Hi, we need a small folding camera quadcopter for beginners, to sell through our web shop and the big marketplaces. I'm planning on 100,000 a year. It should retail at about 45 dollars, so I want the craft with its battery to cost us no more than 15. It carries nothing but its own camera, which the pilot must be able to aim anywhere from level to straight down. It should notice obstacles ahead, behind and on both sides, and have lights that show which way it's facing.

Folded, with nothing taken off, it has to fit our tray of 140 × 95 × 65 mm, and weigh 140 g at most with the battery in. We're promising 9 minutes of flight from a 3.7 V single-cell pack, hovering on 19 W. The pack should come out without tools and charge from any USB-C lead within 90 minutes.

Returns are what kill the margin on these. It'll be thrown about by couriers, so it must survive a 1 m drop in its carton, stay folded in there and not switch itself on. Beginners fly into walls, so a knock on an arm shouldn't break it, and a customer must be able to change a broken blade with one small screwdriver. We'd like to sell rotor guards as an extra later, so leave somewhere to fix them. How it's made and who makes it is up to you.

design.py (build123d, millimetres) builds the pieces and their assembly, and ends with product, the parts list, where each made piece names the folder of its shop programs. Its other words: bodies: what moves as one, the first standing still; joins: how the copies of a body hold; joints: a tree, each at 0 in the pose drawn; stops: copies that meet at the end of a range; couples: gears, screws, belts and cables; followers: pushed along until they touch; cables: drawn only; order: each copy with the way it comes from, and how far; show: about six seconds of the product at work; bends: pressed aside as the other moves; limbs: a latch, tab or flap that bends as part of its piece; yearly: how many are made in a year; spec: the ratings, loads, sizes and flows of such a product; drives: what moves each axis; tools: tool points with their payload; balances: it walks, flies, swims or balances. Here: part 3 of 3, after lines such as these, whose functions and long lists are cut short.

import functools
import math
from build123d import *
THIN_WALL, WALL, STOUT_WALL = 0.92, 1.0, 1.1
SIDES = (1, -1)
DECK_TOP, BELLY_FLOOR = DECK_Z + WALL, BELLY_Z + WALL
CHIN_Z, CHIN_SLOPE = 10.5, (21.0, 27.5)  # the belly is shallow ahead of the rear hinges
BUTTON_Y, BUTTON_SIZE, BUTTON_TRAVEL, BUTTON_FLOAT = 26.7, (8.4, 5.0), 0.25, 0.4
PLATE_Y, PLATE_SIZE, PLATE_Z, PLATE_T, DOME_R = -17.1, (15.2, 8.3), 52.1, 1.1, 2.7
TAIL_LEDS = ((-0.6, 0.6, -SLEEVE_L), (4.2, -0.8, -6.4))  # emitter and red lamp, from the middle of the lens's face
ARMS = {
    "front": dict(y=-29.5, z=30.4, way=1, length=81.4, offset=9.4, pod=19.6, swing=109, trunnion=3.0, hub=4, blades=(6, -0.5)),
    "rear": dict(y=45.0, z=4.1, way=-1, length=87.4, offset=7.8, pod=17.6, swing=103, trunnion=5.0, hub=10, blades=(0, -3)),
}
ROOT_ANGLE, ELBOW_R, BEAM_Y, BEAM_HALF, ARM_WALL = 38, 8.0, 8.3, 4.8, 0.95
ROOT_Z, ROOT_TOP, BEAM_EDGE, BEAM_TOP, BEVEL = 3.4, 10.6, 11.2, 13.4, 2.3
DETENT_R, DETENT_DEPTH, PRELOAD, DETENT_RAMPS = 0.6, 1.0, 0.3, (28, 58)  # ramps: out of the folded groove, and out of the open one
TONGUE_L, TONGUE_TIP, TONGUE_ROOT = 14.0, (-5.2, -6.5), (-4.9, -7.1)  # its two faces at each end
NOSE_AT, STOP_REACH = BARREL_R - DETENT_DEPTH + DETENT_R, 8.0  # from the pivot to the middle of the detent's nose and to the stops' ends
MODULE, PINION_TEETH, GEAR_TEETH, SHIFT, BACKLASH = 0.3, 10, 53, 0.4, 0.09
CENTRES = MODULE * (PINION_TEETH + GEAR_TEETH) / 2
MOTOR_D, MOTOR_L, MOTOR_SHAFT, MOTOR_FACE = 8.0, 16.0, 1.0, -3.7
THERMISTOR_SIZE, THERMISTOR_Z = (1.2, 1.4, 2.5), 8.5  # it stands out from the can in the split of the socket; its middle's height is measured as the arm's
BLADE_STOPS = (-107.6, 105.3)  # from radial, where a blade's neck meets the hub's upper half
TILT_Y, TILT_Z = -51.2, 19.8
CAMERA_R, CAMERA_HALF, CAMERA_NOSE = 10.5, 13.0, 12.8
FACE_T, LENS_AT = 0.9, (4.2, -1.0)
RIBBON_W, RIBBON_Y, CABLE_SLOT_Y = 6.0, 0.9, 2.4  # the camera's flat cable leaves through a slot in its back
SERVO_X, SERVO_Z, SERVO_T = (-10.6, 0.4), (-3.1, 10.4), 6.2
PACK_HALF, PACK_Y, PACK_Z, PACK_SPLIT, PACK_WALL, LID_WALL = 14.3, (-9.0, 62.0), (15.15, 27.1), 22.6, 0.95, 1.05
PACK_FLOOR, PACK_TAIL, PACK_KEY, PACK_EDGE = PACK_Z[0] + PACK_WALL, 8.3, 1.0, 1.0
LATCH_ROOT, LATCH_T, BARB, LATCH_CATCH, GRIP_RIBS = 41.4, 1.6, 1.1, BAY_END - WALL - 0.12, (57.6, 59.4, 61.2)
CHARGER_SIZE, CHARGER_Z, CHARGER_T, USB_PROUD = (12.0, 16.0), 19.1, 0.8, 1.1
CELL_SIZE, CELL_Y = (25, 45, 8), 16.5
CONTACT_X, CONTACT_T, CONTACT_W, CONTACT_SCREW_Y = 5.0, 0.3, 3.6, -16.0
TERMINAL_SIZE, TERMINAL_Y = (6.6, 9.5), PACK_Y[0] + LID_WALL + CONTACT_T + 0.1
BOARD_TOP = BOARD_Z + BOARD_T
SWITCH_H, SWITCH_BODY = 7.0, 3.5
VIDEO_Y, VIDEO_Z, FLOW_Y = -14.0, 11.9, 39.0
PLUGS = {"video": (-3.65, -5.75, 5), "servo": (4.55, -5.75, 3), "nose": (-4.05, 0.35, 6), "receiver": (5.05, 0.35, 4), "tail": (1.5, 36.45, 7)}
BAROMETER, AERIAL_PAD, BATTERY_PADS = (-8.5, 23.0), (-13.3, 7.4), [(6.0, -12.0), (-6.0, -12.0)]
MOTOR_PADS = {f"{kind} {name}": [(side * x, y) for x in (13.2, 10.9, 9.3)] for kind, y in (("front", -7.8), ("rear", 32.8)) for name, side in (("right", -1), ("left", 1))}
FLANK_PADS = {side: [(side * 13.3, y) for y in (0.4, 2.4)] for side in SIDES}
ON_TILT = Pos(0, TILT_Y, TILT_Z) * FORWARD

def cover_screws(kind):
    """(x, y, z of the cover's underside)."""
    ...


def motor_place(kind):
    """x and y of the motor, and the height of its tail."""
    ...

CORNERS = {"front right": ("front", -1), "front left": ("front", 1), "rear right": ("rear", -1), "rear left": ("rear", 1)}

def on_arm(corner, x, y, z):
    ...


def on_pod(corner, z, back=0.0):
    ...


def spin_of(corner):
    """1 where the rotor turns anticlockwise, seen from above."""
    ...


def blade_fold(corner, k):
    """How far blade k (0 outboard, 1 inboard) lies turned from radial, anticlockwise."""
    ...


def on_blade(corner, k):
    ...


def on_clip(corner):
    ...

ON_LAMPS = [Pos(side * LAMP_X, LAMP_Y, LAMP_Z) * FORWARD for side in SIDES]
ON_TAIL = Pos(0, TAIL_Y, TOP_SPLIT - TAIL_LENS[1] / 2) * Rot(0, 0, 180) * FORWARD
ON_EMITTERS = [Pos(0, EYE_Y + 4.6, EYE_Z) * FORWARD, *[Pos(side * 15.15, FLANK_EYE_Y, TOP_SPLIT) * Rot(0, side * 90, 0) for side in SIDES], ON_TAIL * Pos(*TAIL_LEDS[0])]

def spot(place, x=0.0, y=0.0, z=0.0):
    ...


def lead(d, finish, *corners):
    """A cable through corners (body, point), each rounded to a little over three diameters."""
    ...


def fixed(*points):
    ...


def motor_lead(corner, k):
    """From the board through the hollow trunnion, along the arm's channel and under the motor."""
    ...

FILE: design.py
def thermistor_lead(corner):
    """A thin twisted pair, drawn as one. It goes the way of the motor's leads, just above them."""
    kind, side = CORNERS[corner]
    body, turn, level = f"{corner} arm", math.radians(ROOT_ANGLE), THERMISTOR_Z
    (x, y), (motor_x, motor_y, _), last = MOTOR_PADS[corner][2], motor_place(kind), cover_screws(kind)[1]
    hinge = lambda *point: spot(on_arm(corner, *point))
    way = fixed((x, y, BOARD_TOP), (x, y, 38))
    if kind == "front":
        over = ROOT_TOP + ARMS[kind]["trunnion"] + 1.6
        way += fixed(hinge(0, -12.2, over), hinge(0, 0.5, over))
    else:
        way += fixed((side * 17.2, 41, 38), (side * 17.2, 41, 25), hinge(0, -4.6, 18.5), hinge(0, 0.5, 18.5))
    channel = [(0, 0.5), *[(a * math.cos(turn), a * math.sin(turn)) for a in (6, 11)], (14.5, BEAM_Y + 2.4), (21, BEAM_Y + 2.5), (last[0] - 4, last[1] + 2.5), (last[0] + 2.5, last[1] + 2.5)]
    channel += [(motor_x - 8, motor_y), (motor_x - MOTOR_D / 2 - THERMISTOR_SIZE[0], motor_y)]
    return lead(0.4, "yellow plastic", *way, *[(body, hinge(*point, level)) for point in channel])


def from_plug(name, pole, height):
    x, y, poles = PLUGS[name]
    x += pole - (poles - 1) / 2
    return fixed((x, y, BOARD_TOP + 6.3), (x, y, height))


def led_leg(place, k, beyond):
    """The end of an LED's leg, and a point in line with it."""
    return fixed(spot(place, 1.25 * SIDES[k], 0, -4 - beyond), spot(place, 1.25 * SIDES[k], 0, -4))


def from_camera(x, y):
    """Past the tilt axis, through the slot in the camera's back and the windows of bracket and front wall."""
    return [("camera", spot(ON_TILT, x, y - 0.3, 1)), ("frame", spot(ON_TILT, x, y, -6))]


WIRE = ("red plastic", "black plastic")
# Rails: VBAT, 3.7 V from the cell, through the charger's protection (it trips at 16 A), two copper strips, the pack's terminals and the bay contacts to the flight board, in 22 AWG.
#   It gives 5 A in hover. The controller reads the current at the shunt R17 and holds it to 10 A, where a step to full throttle would take 12.6; it stops the motors when a blocked one takes more than its pulses should.
#   VAUX, VBAT switched by Q5 from an open-drain output, 0.7 A; +3V3 from U1, 0.1 A, for controller, radio and sensors.
#   The power button starts U1, and the controller holds it on until the next long press or a low cell; switched off, both rails are dead.
# Motors: Q1 to Q4, 1.4 A each in hover and 2.1 A at full speed, a pair of 30 AWG leads through each hinge, soldered to marked pads. There are no brakes, encoders or fans.
#   Thermistors: one on each motor's can, fed from +3V3 through a resistor, and an input each. The controller starts no motor while one reads over 45 °C or its lead is broken.
# Servo: VAUX and a pulse from the controller, plug "servo". Video board: VAUX and a serial line, plug "video"; it takes both cameras by flat cables.
# Headlights and tail lamp: VAUX, lit and flashed by Q10, plugs "nose" and "tail". Infrared emitters: VAUX pulsed by Q6 to Q9, plugs "nose" and "tail" and the flank pads.
# Infrared receiver: +3V3 and an input, plug "receiver". The handset's stop button cuts Q1 to Q4 by radio.
cables = [motor_lead(corner, k) for corner in CORNERS for k in (0, 1)] + [thermistor_lead(corner) for corner in CORNERS]
in_pack = lambda *points: [("pack", point) for point in points]
for k, side in enumerate(SIDES):
    (x, y), foot = BATTERY_PADS[k], (side * CONTACT_X, CONTACT_SCREW_Y - 3.2)
    cables += [lead(1.4, WIRE[k], *fixed((*foot, DECK_TOP + CONTACT_T), (foot[0], foot[1] - 3.5, 41), (x, y + 0.4, 41), (x, y, BOARD_TOP)))]
    # The cell's tabs, and the insulated copper strips that stand beside it, are 4 wide and drawn by their thickness
    cell_end, charger, beside = CELL_Y + CELL_SIZE[1] / 2, PACK_Y[1] - USB_PROUD - CHARGER_SIZE[1], side * (CELL_SIZE[0] / 2 + 0.4)
    cables += [lead(0.3, "nickel", *in_pack((side * 3, cell_end, 21.5), (side * 3, charger - 3, 23.2), (side * 4, charger + 1.5, 23.2), (side * 4, charger + 1.5, CHARGER_Z)))]
    strip = [(side * 5.3, charger + 5, CHARGER_Z), *[(x, y, 20.5) for x, y in ((side * 5.3, charger + 5), (side * 5.3, cell_end + 0.75), (beside, cell_end + 0.75), (beside, TERMINAL_Y + 0.9), (side * 9, TERMINAL_Y + 0.9), (side * 7.4, TERMINAL_Y))]]
    cables += [lead(0.3, WIRE[k], *in_pack(*strip))]
    for j in (0, 1):
        cables += [lead(0.4, WIRE[j], *from_plug("nose", (4, 0)[k] + j, 43.6), *fixed((side * 8 + 0.3 * SIDES[j], -14, 43.6), (side * (16.1 + 0.6 * j), -30, 47.2), (side * (16.3 + 0.6 * j), -41, 46.4 + 0.5 * j)), *led_leg(ON_LAMPS[k] * Pos(0, 0, -7), j, 4))]
        x, y = FLANK_PADS[side][j]
        cables += [lead(0.4, WIRE[j], *fixed((x, y, BOARD_TOP), (x, y, 37), (side * 8, y, 41)), *led_leg(ON_EMITTERS[1 + k], j, 3.2))]
    cables += [lead(0.4, WIRE[k], *from_plug("nose", 2 + k, 43), *fixed((k - 3.4, -25, 44)), *led_leg(ON_EMITTERS[0], k, 4))]
    cables += [lead(0.4, WIRE[k], *from_plug("tail", 2 * j + k, 42.5 + j * 0.6), *fixed((1.25 * -side - 3 * j, 41, 42.5 + j * 0.6)), *led_leg(ON_TAIL * Pos(*TAIL_LEDS[j]), k, 3)) for j in (0, 1)]
# The receiver's lead has a loop that lets the top shell be laid beside the body.
for j, colour in enumerate((*WIRE, "white plastic")):
    x = 1.27 * (j - 1)
    cables += [lead(0.4, colour, *from_plug("receiver", j, 42), *fixed((4 + x, 20, 42), (2 + x, 20, 45.6), (x, PLATE_Y, 45.6), (x, PLATE_Y, PLATE_Z - PLATE_T - 2.4)))]
cables += [lead(0.5, colour, *from_plug("video", j, 42), *fixed((-9 + 0.6 * j, -12, 42), (-9 + 0.6 * j, -24, 40), (-5 + j, -28, 33), (-5 + j, -28, 22), (-5 + j, -22, 19), (-5 + j, -22, VIDEO_Z + 0.8))) for j, colour in enumerate((*WIRE, "yellow plastic"))]
for j, colour in enumerate((*WIRE, "white plastic")):
    x, y = LENS_AT[0] + 0.6 * (j - 1), RIBBON_Y + 0.7
    start = [("camera", spot(ON_TILT, SERVO_X[1], y, 6 - 0.6 * j)), ("camera", spot(ON_TILT, x, y, 6 - 0.6 * j))]
    cables += [lead(0.4, colour, *start, *from_camera(x, y), *fixed((x, -28, TILT_Z + y), (x, -28, 43)), *from_plug("servo", j, 43)[::-1])]
# The cameras' flat cables, RIBBON_W wide, lie flat and bend about their width only; they are drawn by their thickness
# The front camera's is nearly 80 long, with two folds, so that it is plugged in while the belly cover is off. The flow camera's is stuck to the floor between the battery's rails.
level, socket = TILT_Z + RIBBON_Y, VIDEO_Y - 11.5
folds = [(-13.5, level), (-13.5, level - 2.3), (-33, level - 2.3), (-33, level - 4.6), (socket, level - 4.6), (socket, VIDEO_Z + 2)]
cables += [lead(0.3, "orange plastic", ("camera", spot(ON_TILT, *LENS_AT, CAMERA_NOSE - 5.4)), ("camera", spot(ON_TILT, *LENS_AT, 5)), *from_camera(LENS_AT[0], RIBBON_Y), *fixed(*[(LENS_AT[0], y, z) for y, z in folds]))]
floor = [(FLOW_Y, BELLY_FLOOR + 3.5), (FLOW_Y, BELLY_FLOOR + 5), (FLOW_Y - 4, BELLY_FLOOR + 5), (CHIN_SLOPE[1] - 1, BELLY_FLOOR + 2), (CHIN_SLOPE[0] + 0.6, CHIN_Z + WALL + 0.3), (4, CHIN_Z + WALL + 0.3), (1.5, VIDEO_Z + 1.4), (VIDEO_Y + 13, VIDEO_Z + 1.4)]
cables += [lead(0.3, "orange plastic", *fixed(*[(0, y, z) for y, z in floor]))]
cables += [lead(0.6, "grey plastic", *fixed((*AERIAL_PAD, BOARD_TOP), (*AERIAL_PAD, 36), (-17.5, AERIAL_PAD[1] + 3, 36), (-17.5, AERIAL_PAD[1] + 24, 36)))]  # the radio's quarter-wave aerial

GREY = "#3c3d40 plastic"
moulded = lambda name, material="ABS", finish=GREY: {name: {"folder": name.lower().replace(" ", "_"), "material": material, "finish": finish}}
bought = lambda name, what, material, finish, grams: {name: {"bought": what, "material": material, "finish": finish, "grams": grams}}
MOTOR = "coreless motor 8 x 16, shaft 1, 3.7 V, 2.1 A, 55000 rpm unloaded"
SERVO = "hobby servo 1.7 g, case 13.5 x 6.2 without lugs, spline 3.6 with 15 teeth, 3.7 V, 0.015 N m"
EMITTER = "infrared LED 3 mm in a black light-tight sleeve, 940 nm, 1.3 V, 25 mA, 0.03 W"
RECEIVER = "infrared receiver 38 kHz with light shield, 3.3 V"
SWITCH = "tactile switch 6 x 6 x 7, surface mount, 1.6 N"
pieces = {}
for name in ("Lower shell", "Top shell", "Belly cover", "Nose cap", "Power button", "Pack base", "Pack lid", "Camera bracket", "Left cheek", "Right cheek", "Camera front", "Camera rear", "Hub lower", "Hub upper"):
    pieces |= moulded(name)
for corner in CORNERS:
    pieces |= moulded(f"{corner.capitalize()} arm") | moulded(f"{corner.capitalize()} cover")
pieces |= moulded("Blade A", "PP") | moulded("Blade B", "PP") | moulded("Pinion", "PA6", "white plastic") | moulded("Rotor gear", "acetal (POM)", "white plastic")
pieces |= moulded("Lamp cup", finish="white plastic") | moulded("Camera face", finish="white plastic")
pieces |= moulded("Lamp lens", "PC", "#2a1c1c plastic") | moulded("Sensor plate", "PC") | moulded("Tail lens", "PC", "#8a1010 plastic")  # the plate passes infrared
pieces |= {
    "Rotor shaft": {"folder": "rotor_shaft", "material": "stainless steel 304", "finish": "steel"},
    "Bay contact": {"folder": "bay_contact", "material": "phosphor bronze", "finish": "nickel", "flexible": True},
    "Pack terminal": {"folder": "pack_terminal", "material": "brass C260", "finish": "nickel"},
    "Flight board": {"folder": "flight_board", "material": "FR4", "finish": "green"},
    "Barometer frame": {"folder": "barometer_frame", "material": "foam", "finish": "black foam"},
    "Barometer pad": {"folder": "barometer_pad", "material": "foam", "finish": "black foam"},
    "Headlight LED": {"bought": "LED 5", "finish": "white plastic"},
    "Tail LED": {"bought": "LED 3", "finish": "red plastic"},
    "Foot pad": {"bought": "FOOT 4.5x0.5", "finish": "black rubber"},
}
pieces |= bought("Motor can", MOTOR, "steel, nickel plated", "nickel", 3.6) | bought("Motor shaft", MOTOR, "stainless steel", "steel", 0.1)
pieces |= bought("Servo case", SERVO, "ABS", "black plastic", 1.6) | bought("Servo output", SERVO, "acetal", "white plastic", 0.1)
pieces |= bought("Switch body", SWITCH, "pa6", "black plastic", 0.25) | bought("Switch plunger", SWITCH, "pom", "grey plastic", 0.06)
pieces |= bought("Bush", "sintered bronze flanged bush 1.5 x 3 x 2", "sintered bronze", "bronze", 0.08)
pieces |= bought("Thermistor", "NTC thermistor 10 kohm, head 1.2 x 1.4 x 2.5, on a thin insulated twisted pair 150 long", "epoxy", "black plastic", 0.01)
pieces |= bought("Servo horn", "single-arm horn for a spline 3.6 with 15 teeth", "acetal", "white plastic", 0.07)
pieces |= {"Shaft clip": {"bought": "E-clip DIN 6799 for a groove of 1.2", "material": "spring steel", "finish": "blackened steel", "grams": 0.01, "flexible": True}}
pieces |= bought("Front camera", "camera module 6.5 x 6.5, 2.8 V, with flat cable 6 wide", "plastic and glass", "black plastic", 0.4)
pieces |= bought("Flow camera", "camera module 6.5 x 6.5, 2.8 V, with flat cable 6 wide", "plastic and glass", "black plastic", 0.4)
pieces |= bought("Video board", "WiFi video module 22 x 28 for two cameras, 3.7 V 1 W, printed aerial", "circuit board", "black plastic", 2.4)
pieces |= bought("Cell", "lithium polymer pouch cell 802545, 3.7 V, 850 mAh, 15 C", "foil pouch, lithium polymer", "silver foil", 17)
pieces |= bought("Charger", "USB-C switch-mode charger module for one cell, 0.9 A, with protection circuit 16 A and thermistor", "circuit board", "blue plastic", 1.1)
pieces |= bought("Infrared emitter", EMITTER, "epoxy", "#a08a40 plastic", 0.08) | bought("Emitter sleeve", EMITTER, "polyolefin", "black plastic", 0.02)
pieces |= bought("Infrared receiver", RECEIVER, "epoxy", "black plastic", 0.15) | bought("Receiver shield", RECEIVER, "polyolefin", "black plastic", 0.02)
PLUG_PIECES = {"Plug": "receiver", "Tail plug": "tail", "Servo plug": "servo", "Video plug": "video", "Nose plug": "nose"}
for name, plug in PLUG_PIECES.items():
    poles = PLUGS[plug][2]
    pieces |= bought(name, f"JST SH connector, {poles} poles, top entry, socket with plug", "nylon", "white plastic", round(0.02 * (poles + 1), 2))
for size, names in (("1.4x4", ("Hub", "Arm", "Board", "Contact", "Camera", "Horn", "Cheek")), ("1.7x5", ("Top", "Belly", "Nose", "Bracket"))):
    pieces |= {f"{name} screw": {"bought": f"TAPPING {size}", "finish": "blackened steel"} for name in names}

copies = lambda name, count: [f"{name}-{k + 1}" for k in range(count)]
put = lambda names, way=None, travel=20: {"put": [names] if isinstance(names, str) else names} | ({"from": way, "travel": travel} if way else {})
ABOVE, BELOW, AHEAD, BEHIND = [0, 0, 1], [0, 0, -1], [0, -1, 0], [0, 1, 0]
OPEN = {f"{corner} fold": ARMS[kind]["swing"] for corner, (kind, _) in CORNERS.items()}
SPREAD = {f"{corner} blade {k + 1}": -blade_fold(corner, k) for corner in CORNERS for k in (0, 1)}
SOCKETS = [f"{name}-1" for name in PLUG_PIECES]
emitters = lambda *numbers: [f"{name}-{k}" for k in numbers for name in ("Infrared emitter", "Emitter sleeve")]

bodies = {
    "frame": ["Lower shell-1"],
    "camera": ["Camera front-1", "Camera rear-1", "Camera face-1", "Front camera-1", "Servo case-1", *copies("Camera screw", 2)],
    "pack": ["Pack base-1", "Pack lid-1", "Cell-1", "Charger-1", *copies("Pack terminal", 2)],
    "button": ["Switch plunger-1", "Power button-1"],
}

joins = [
    *[[f"{a}-{k}", b.format(k), "glue"] for k in (1, 2) for a, b in (("Lamp cup", "Nose cap-1"), ("Lamp lens", "Lamp cup-{}"), ("Headlight LED", "Lamp cup-{}"), ("Pack terminal", "Pack base-1"))],
    *[[f"Emitter sleeve-{k + 1}", seat, "glue"] for k, seat in enumerate(("Nose cap-1", "Lower shell-1", "Lower shell-1", "Tail lens-1"))],
    *[[name, "Flight board-1", "solder"] for name in ("Switch body-1", *SOCKETS)],
    ["Tail LED-1", "Tail lens-1", "glue"], ["Sensor plate-1", "Top shell-1", "snap"], ["Infrared receiver-1", "Sensor plate-1", "glue"],
    ["Barometer frame-1", "Flight board-1", "glue"], ["Barometer pad-1", "Barometer frame-1", "glue"], ["Video board-1", "Belly cover-1", "glue"], ["Flow camera-1", "Belly cover-1", "glue"],
    ["Camera face-1", "Camera front-1", "glue"], ["Front camera-1", "Camera front-1", "glue"], ["Cell-1", "Pack base-1", "glue"], ["Charger-1", "Pack base-1", "glue"],
    ["Power button-1", "Switch plunger-1", "press"],
    ["Pack lid-1", "Pack base-1", "weld"],  # ultrasonic; the energy director, which melts away, is not drawn
]
LATCHES, LATCH_SWING = {"left pack latch": 1, "right pack latch": -1}, 5.6
joints = [
    {"name": "camera tilt", "type": "hinge", "on": "frame", "moves": "camera", "at": [0, TILT_Y, TILT_Z], "axis": [1, 0, 0], "range": [0, 90]},
    {"name": "pack slide", "type": "slide", "on": "frame", "moves": "pack", "at": [0, CELL_Y, PACK_SPLIT], "axis": BEHIND, "range": [0, 70], "comes_out": True, "after": {name: LATCH_SWING for name in LATCHES}, "holds_by": ["Pack base-1", "Lower shell-1"]},
    {"name": "button press", "type": "slide", "on": "frame", "moves": "button", "at": [0, BUTTON_Y, BOARD_TOP + SWITCH_H], "axis": BELOW, "range": [0, BUTTON_TRAVEL], "holds_by": ["Switch plunger-1", "Switch body-1"]},
]
limbs = []
for name, side in LATCHES.items():
    x0, x1 = sorted((side * (PACK_HALF - LATCH_T - 0.4), side * (PACK_HALF + BARB + 0.4)))
    limbs += [{"name": name, "of": "Pack base-1", "box": [[x0, LATCH_ROOT + 0.1, PACK_Z[0] - 1], [x1, PACK_Y[1] + 1, PACK_SPLIT + 1]], "at": [side * (PACK_HALF - LATCH_T / 2), LATCH_ROOT + 0.1, PACK_FLOOR], "axis": [0, 0, side], "range": [0, LATCH_SWING]}]
drives = [{"joint": "camera tilt", "by": ["Servo case-1", "Servo output-1"], "rated": 0.008, "peak": 0.015, "speed": 90}]
stops, couples, followers, arm_groups, rotor_steps = [], [], [], {}, {}
for n, (corner, (kind, side)) in enumerate(CORNERS.items(), 1):
    arm, cover, spin, swing = f"{corner.capitalize()} arm-1", f"{corner.capitalize()} cover-1", spin_of(corner), ARMS[kind]["swing"]
    seat = "Lower shell-1" if kind == "front" else "Belly cover-1"
    two = lambda name, first=2 * n - 1: [f"{name}-{first}", f"{name}-{first + 1}"]
    blades = two("Blade A" if spin > 0 else "Blade B", 1 if kind == "front" else 3)
    (lower_bush, upper_bush), gear, shaft, pinion = two("Bush"), f"Rotor gear-{n}", f"Rotor shaft-{n}", f"Pinion-{n}"
    can, motor_shaft, hub, clamp = f"Motor can-{n}", f"Motor shaft-{n}", f"Hub lower-{n}", f"Hub upper-{n}"
    clip, hub_screw, thermistor = f"Shaft clip-{n}", f"Hub screw-{n}", f"Thermistor-{n}"
    bodies |= {
        f"{corner} arm": [arm, cover, can, thermistor, lower_bush, upper_bush, f"Foot pad-{n}", *two("Arm screw")],
        f"{corner} motor": [motor_shaft, pinion],
        f"{corner} rotor": [shaft, gear, clip, hub, clamp, hub_screw],
        **{f"{corner} blade {k + 1}": [blade] for k, blade in enumerate(blades)},
    }
    # The motor is pressed between crush ribs and held down by the pod; the foot pad is self-adhesive
    joins += [[can, cover, "press"], [lower_bush, cover, "press"], [upper_bush, cover, "press"], [pinion, motor_shaft, "press"], [f"Foot pad-{n}", cover, "glue"]]
    joins += [[gear, shaft, "overmould"], [clip, shaft, "snap"], [cover, arm, "snap"], [thermistor, can, "glue"]]
    opened = {name: angle for name, angle in OPEN.items() if name in (f"{corner} fold", f"front {corner.split()[1]} fold")}
    spread = {name: angle for name, angle in SPREAD.items() if name.startswith(corner)}
    joints += [
        {"name": f"{corner} fold", "type": "hinge", "on": "frame", "moves": f"{corner} arm", "at": spot(on_arm(corner, 0, 0, ROOT_Z)), "axis": [0, 0, spin], "range": [0, swing], "holds_by": [seat, arm], "lifted": True}
        | ({"after": {name: angle for name, angle in opened.items() if name.startswith("front")}} if kind == "rear" else {}),
        {"name": f"{corner} rotor", "type": "hinge", "on": f"{corner} arm", "moves": f"{corner} rotor", "at": spot(on_pod(corner, 0)), "axis": [0, 0, spin], "after": opened | spread},
        {"name": f"{corner} motor", "type": "hinge", "on": f"{corner} arm", "moves": f"{corner} motor", "at": spot(on_pod(corner, MOTOR_FACE, CENTRES)), "axis": [0, 0, spin]},
    ]
    for k, blade in enumerate(blades):
        name = f"{corner} blade {k + 1}"
        ends = sorted(round(spin * angle - blade_fold(corner, k), 1) for angle in BLADE_STOPS)
        joints += [{"name": name, "type": "hinge", "on": f"{corner} rotor", "moves": name, "at": spot(on_blade(corner, k)), "axis": ABOVE, "range": ends, "holds_by": "load", "after": opened | {other: angle for other, angle in spread.items() if other != name}}]
        stops += [{"joint": name, "at": end, "between": [blade, clamp]} for end in ends]
    stops += [{"joint": f"{corner} fold", "at": end, "between": [arm, seat]} for end in (0, swing)]
    couples += [{"follows": f"{corner} motor", "drive": f"{corner} rotor", "ratio": -GEAR_TEETH / PINION_TEETH, "between": [pinion, gear]}]
    drives += [{"joint": f"{corner} rotor", "by": [can, motor_shaft], "rated": 0.0045, "peak": 0.0062, "speed": 40000}]
    ends = [spot(on_arm(corner, -2, TONGUE_ROOT[1] - 0.3, ROOT_Z - 0.1)), spot(on_arm(corner, TONGUE_L, DETENT_R + 0.08 - NOSE_AT, ROOT_TOP))]
    limbs += [{"name": f"{corner} detent", "of": seat, "box": [list(map(min, *ends)), list(map(max, *ends))], "at": spot(on_arm(corner, TONGUE_L, sum(TONGUE_ROOT) / 2, ROOT_Z)), "axis": [0, 0, spin], "range": [0, 4.4]}]
    followers += [{"joint": f"{corner} detent", "between": [f"{corner} detent", arm], "toward": -1}]
    aside = [round(a - b, 3) for a, b in zip(spot(on_clip(corner), 4), spot(on_clip(corner)))]
    rotor_steps[corner] = [put(hub, ABOVE, 5), *[put(blade, ABOVE, 8) for blade in blades[::-1]], put(clamp, ABOVE, 5), put(hub_screw, ABOVE, 8)]
    arm_groups[corner] = [
        {"group": f"{corner} motor", "steps": [put([can, motor_shaft]), put(thermistor, [0, -ARMS[kind]["way"], 0], 5), put(pinion, ABOVE, 5)]},
        {"group": f"{corner} gear", "steps": [put(shaft), put(gear, ABOVE, 6)]},
        {"group": f"{corner} drive", "steps": [put(cover), put(lower_bush, BELOW, 10), put(upper_bush, ABOVE, 5), put(f"@{corner} motor", ABOVE), put(f"@{corner} gear", ABOVE, 15), put(clip) | {"path": [aside, [0, 0, 20]]}, put(f"Foot pad-{n}", BELOW, 5)]},
        {"group": f"{corner} arm", "steps": [put(arm), put(f"@{corner} drive", BELOW, 30), put(two("Arm screw"), BELOW, 10)] + rotor_steps[corner] * (kind == "rear")},
    ]

order = [
    *[step for corner in CORNERS for step in arm_groups[corner]],
    {"group": "belly", "steps": [put("Belly cover-1"), put(["Video board-1", "Flow camera-1"], ABOVE, 15)]},
    {"group": "board", "steps": [put("Flight board-1"), put(["Switch body-1", "Switch plunger-1"], ABOVE, 10), put([*SOCKETS, "Barometer frame-1"], ABOVE, 10), put(["Barometer pad-1", "Power button-1"], ABOVE, 10)]},
    {"group": "tail lamp", "steps": [put("Tail lens-1"), put(emitters(4), AHEAD, 10), put("Tail LED-1", AHEAD, 10)]},
    *[{"group": f"headlight {k}", "steps": [put(f"Lamp cup-{k}"), put(f"Headlight LED-{k}", BEHIND, 12), put(f"Lamp lens-{k}", AHEAD, 6)]} for k in (1, 2)],
    {"group": "nose", "steps": [put("Nose cap-1"), put(["@headlight 1", "@headlight 2"], AHEAD, 15), put(emitters(1), BEHIND, 18)]},
    {"group": "dome", "steps": [put("Sensor plate-1"), put(["Infrared receiver-1", "Receiver shield-1"], BELOW, 10)]},
    {"group": "top", "steps": [put("Top shell-1"), put("@dome", ABOVE, 10)]},
    {"group": "camera", "steps": [put("Camera front-1"), put("Front camera-1", BEHIND, 15), put(["Servo case-1", "Servo output-1"], BEHIND, 15), put("Camera rear-1", BEHIND, 12), put(copies("Camera screw", 2), BEHIND, 15), put("Camera face-1", AHEAD, 5), put("Servo horn-1", [-1, 0, 0], 5), put("Horn screw-1", [-1, 0, 0], 8)]},
    {"group": "pack", "steps": [put("Pack base-1"), put([*copies("Pack terminal", 2), "Cell-1", "Charger-1"], ABOVE, 12), put("Pack lid-1", ABOVE, 12)]},
    put("Lower shell-1"), put(copies("Bay contact", 2), ABOVE, 35), put(copies("Contact screw", 2), ABOVE, 25),
    # the camera comes first, while both its leads can be reached from above and below
    put("Camera bracket-1", AHEAD, 30), put(copies("Bracket screw", 2), AHEAD, 30), put("@camera", AHEAD, 25),
    put(["Left cheek-1", "Right cheek-1"], AHEAD, 25), put(copies("Cheek screw", 2), AHEAD, 15),
    put(["@rear right arm", "@rear left arm"], BELOW, 30), put("@belly", BELOW, 15), put(copies("Belly screw", 4), BELOW),
    put(["@front right arm", "@front left arm"], ABOVE, 60), put("@nose", AHEAD), put(copies("Nose screw", 2), BEHIND, 10),
    # the leads of motors, thermistors, contacts and flank emitters are soldered to the board while it is still outside; the others are plugged in once it is screwed down
    put("@board", ABOVE, 25), put(copies("Board screw", 4), ABOVE, 25), put("@tail lamp", ABOVE, 12), put(emitters(2), ABOVE, 12), put(emitters(3), ABOVE, 12),
    put("@top", ABOVE, 25), put(copies("Top screw", 4), BELOW, 45), *rotor_steps["front right"], *rotor_steps["front left"], put("@pack", BEHIND, 75),
]

turning = lambda turns: {f"{corner} rotor": 360 * turns for corner in CORNERS}
product = {
    "name": "Folding camera quadcopter",
    "yearly": 100000,
    "pieces": pieces,
    "bodies": bodies,
    "joins": joins,
    "joints": joints,
    "stops": stops,
    "couples": couples,
    "limbs": limbs,
    "followers": followers,
    "bends": [[f"Bay contact-{k}", f"Pack terminal-{k}"] for k in (1, 2)],
    "drives": drives,
    "tools": [{"on": "Front camera-1", "at": spot(ON_TILT, *LENS_AT, CAMERA_NOSE), "payload_kg": 0}],
    "balances": True,
    "cables": cables,
    "order": order,
    "show": [
        {"move": {name: angle for name, angle in OPEN.items() if name.startswith("front")}, "seconds": 1},
        {"move": {name: angle for name, angle in OPEN.items() if name.startswith("rear")}, "seconds": 1},
        {"move": SPREAD, "seconds": 0.7},
        {"move": {"button press": BUTTON_TRAVEL}, "seconds": 0.2},
        {"move": {"button press": 0}, "light": True, "seconds": 0.2},
        {"move": turning(4) | {"camera tilt": 90}, "seconds": 2, "steady": True},
        {"move": turning(7) | {"camera tilt": 15}, "seconds": 1.5, "steady": True},
    ],
    "spec": {"grams": 108, "size": [86, 127, 56], "volts": 3.7, "watts": 19, "run_hours": 0.15},
}
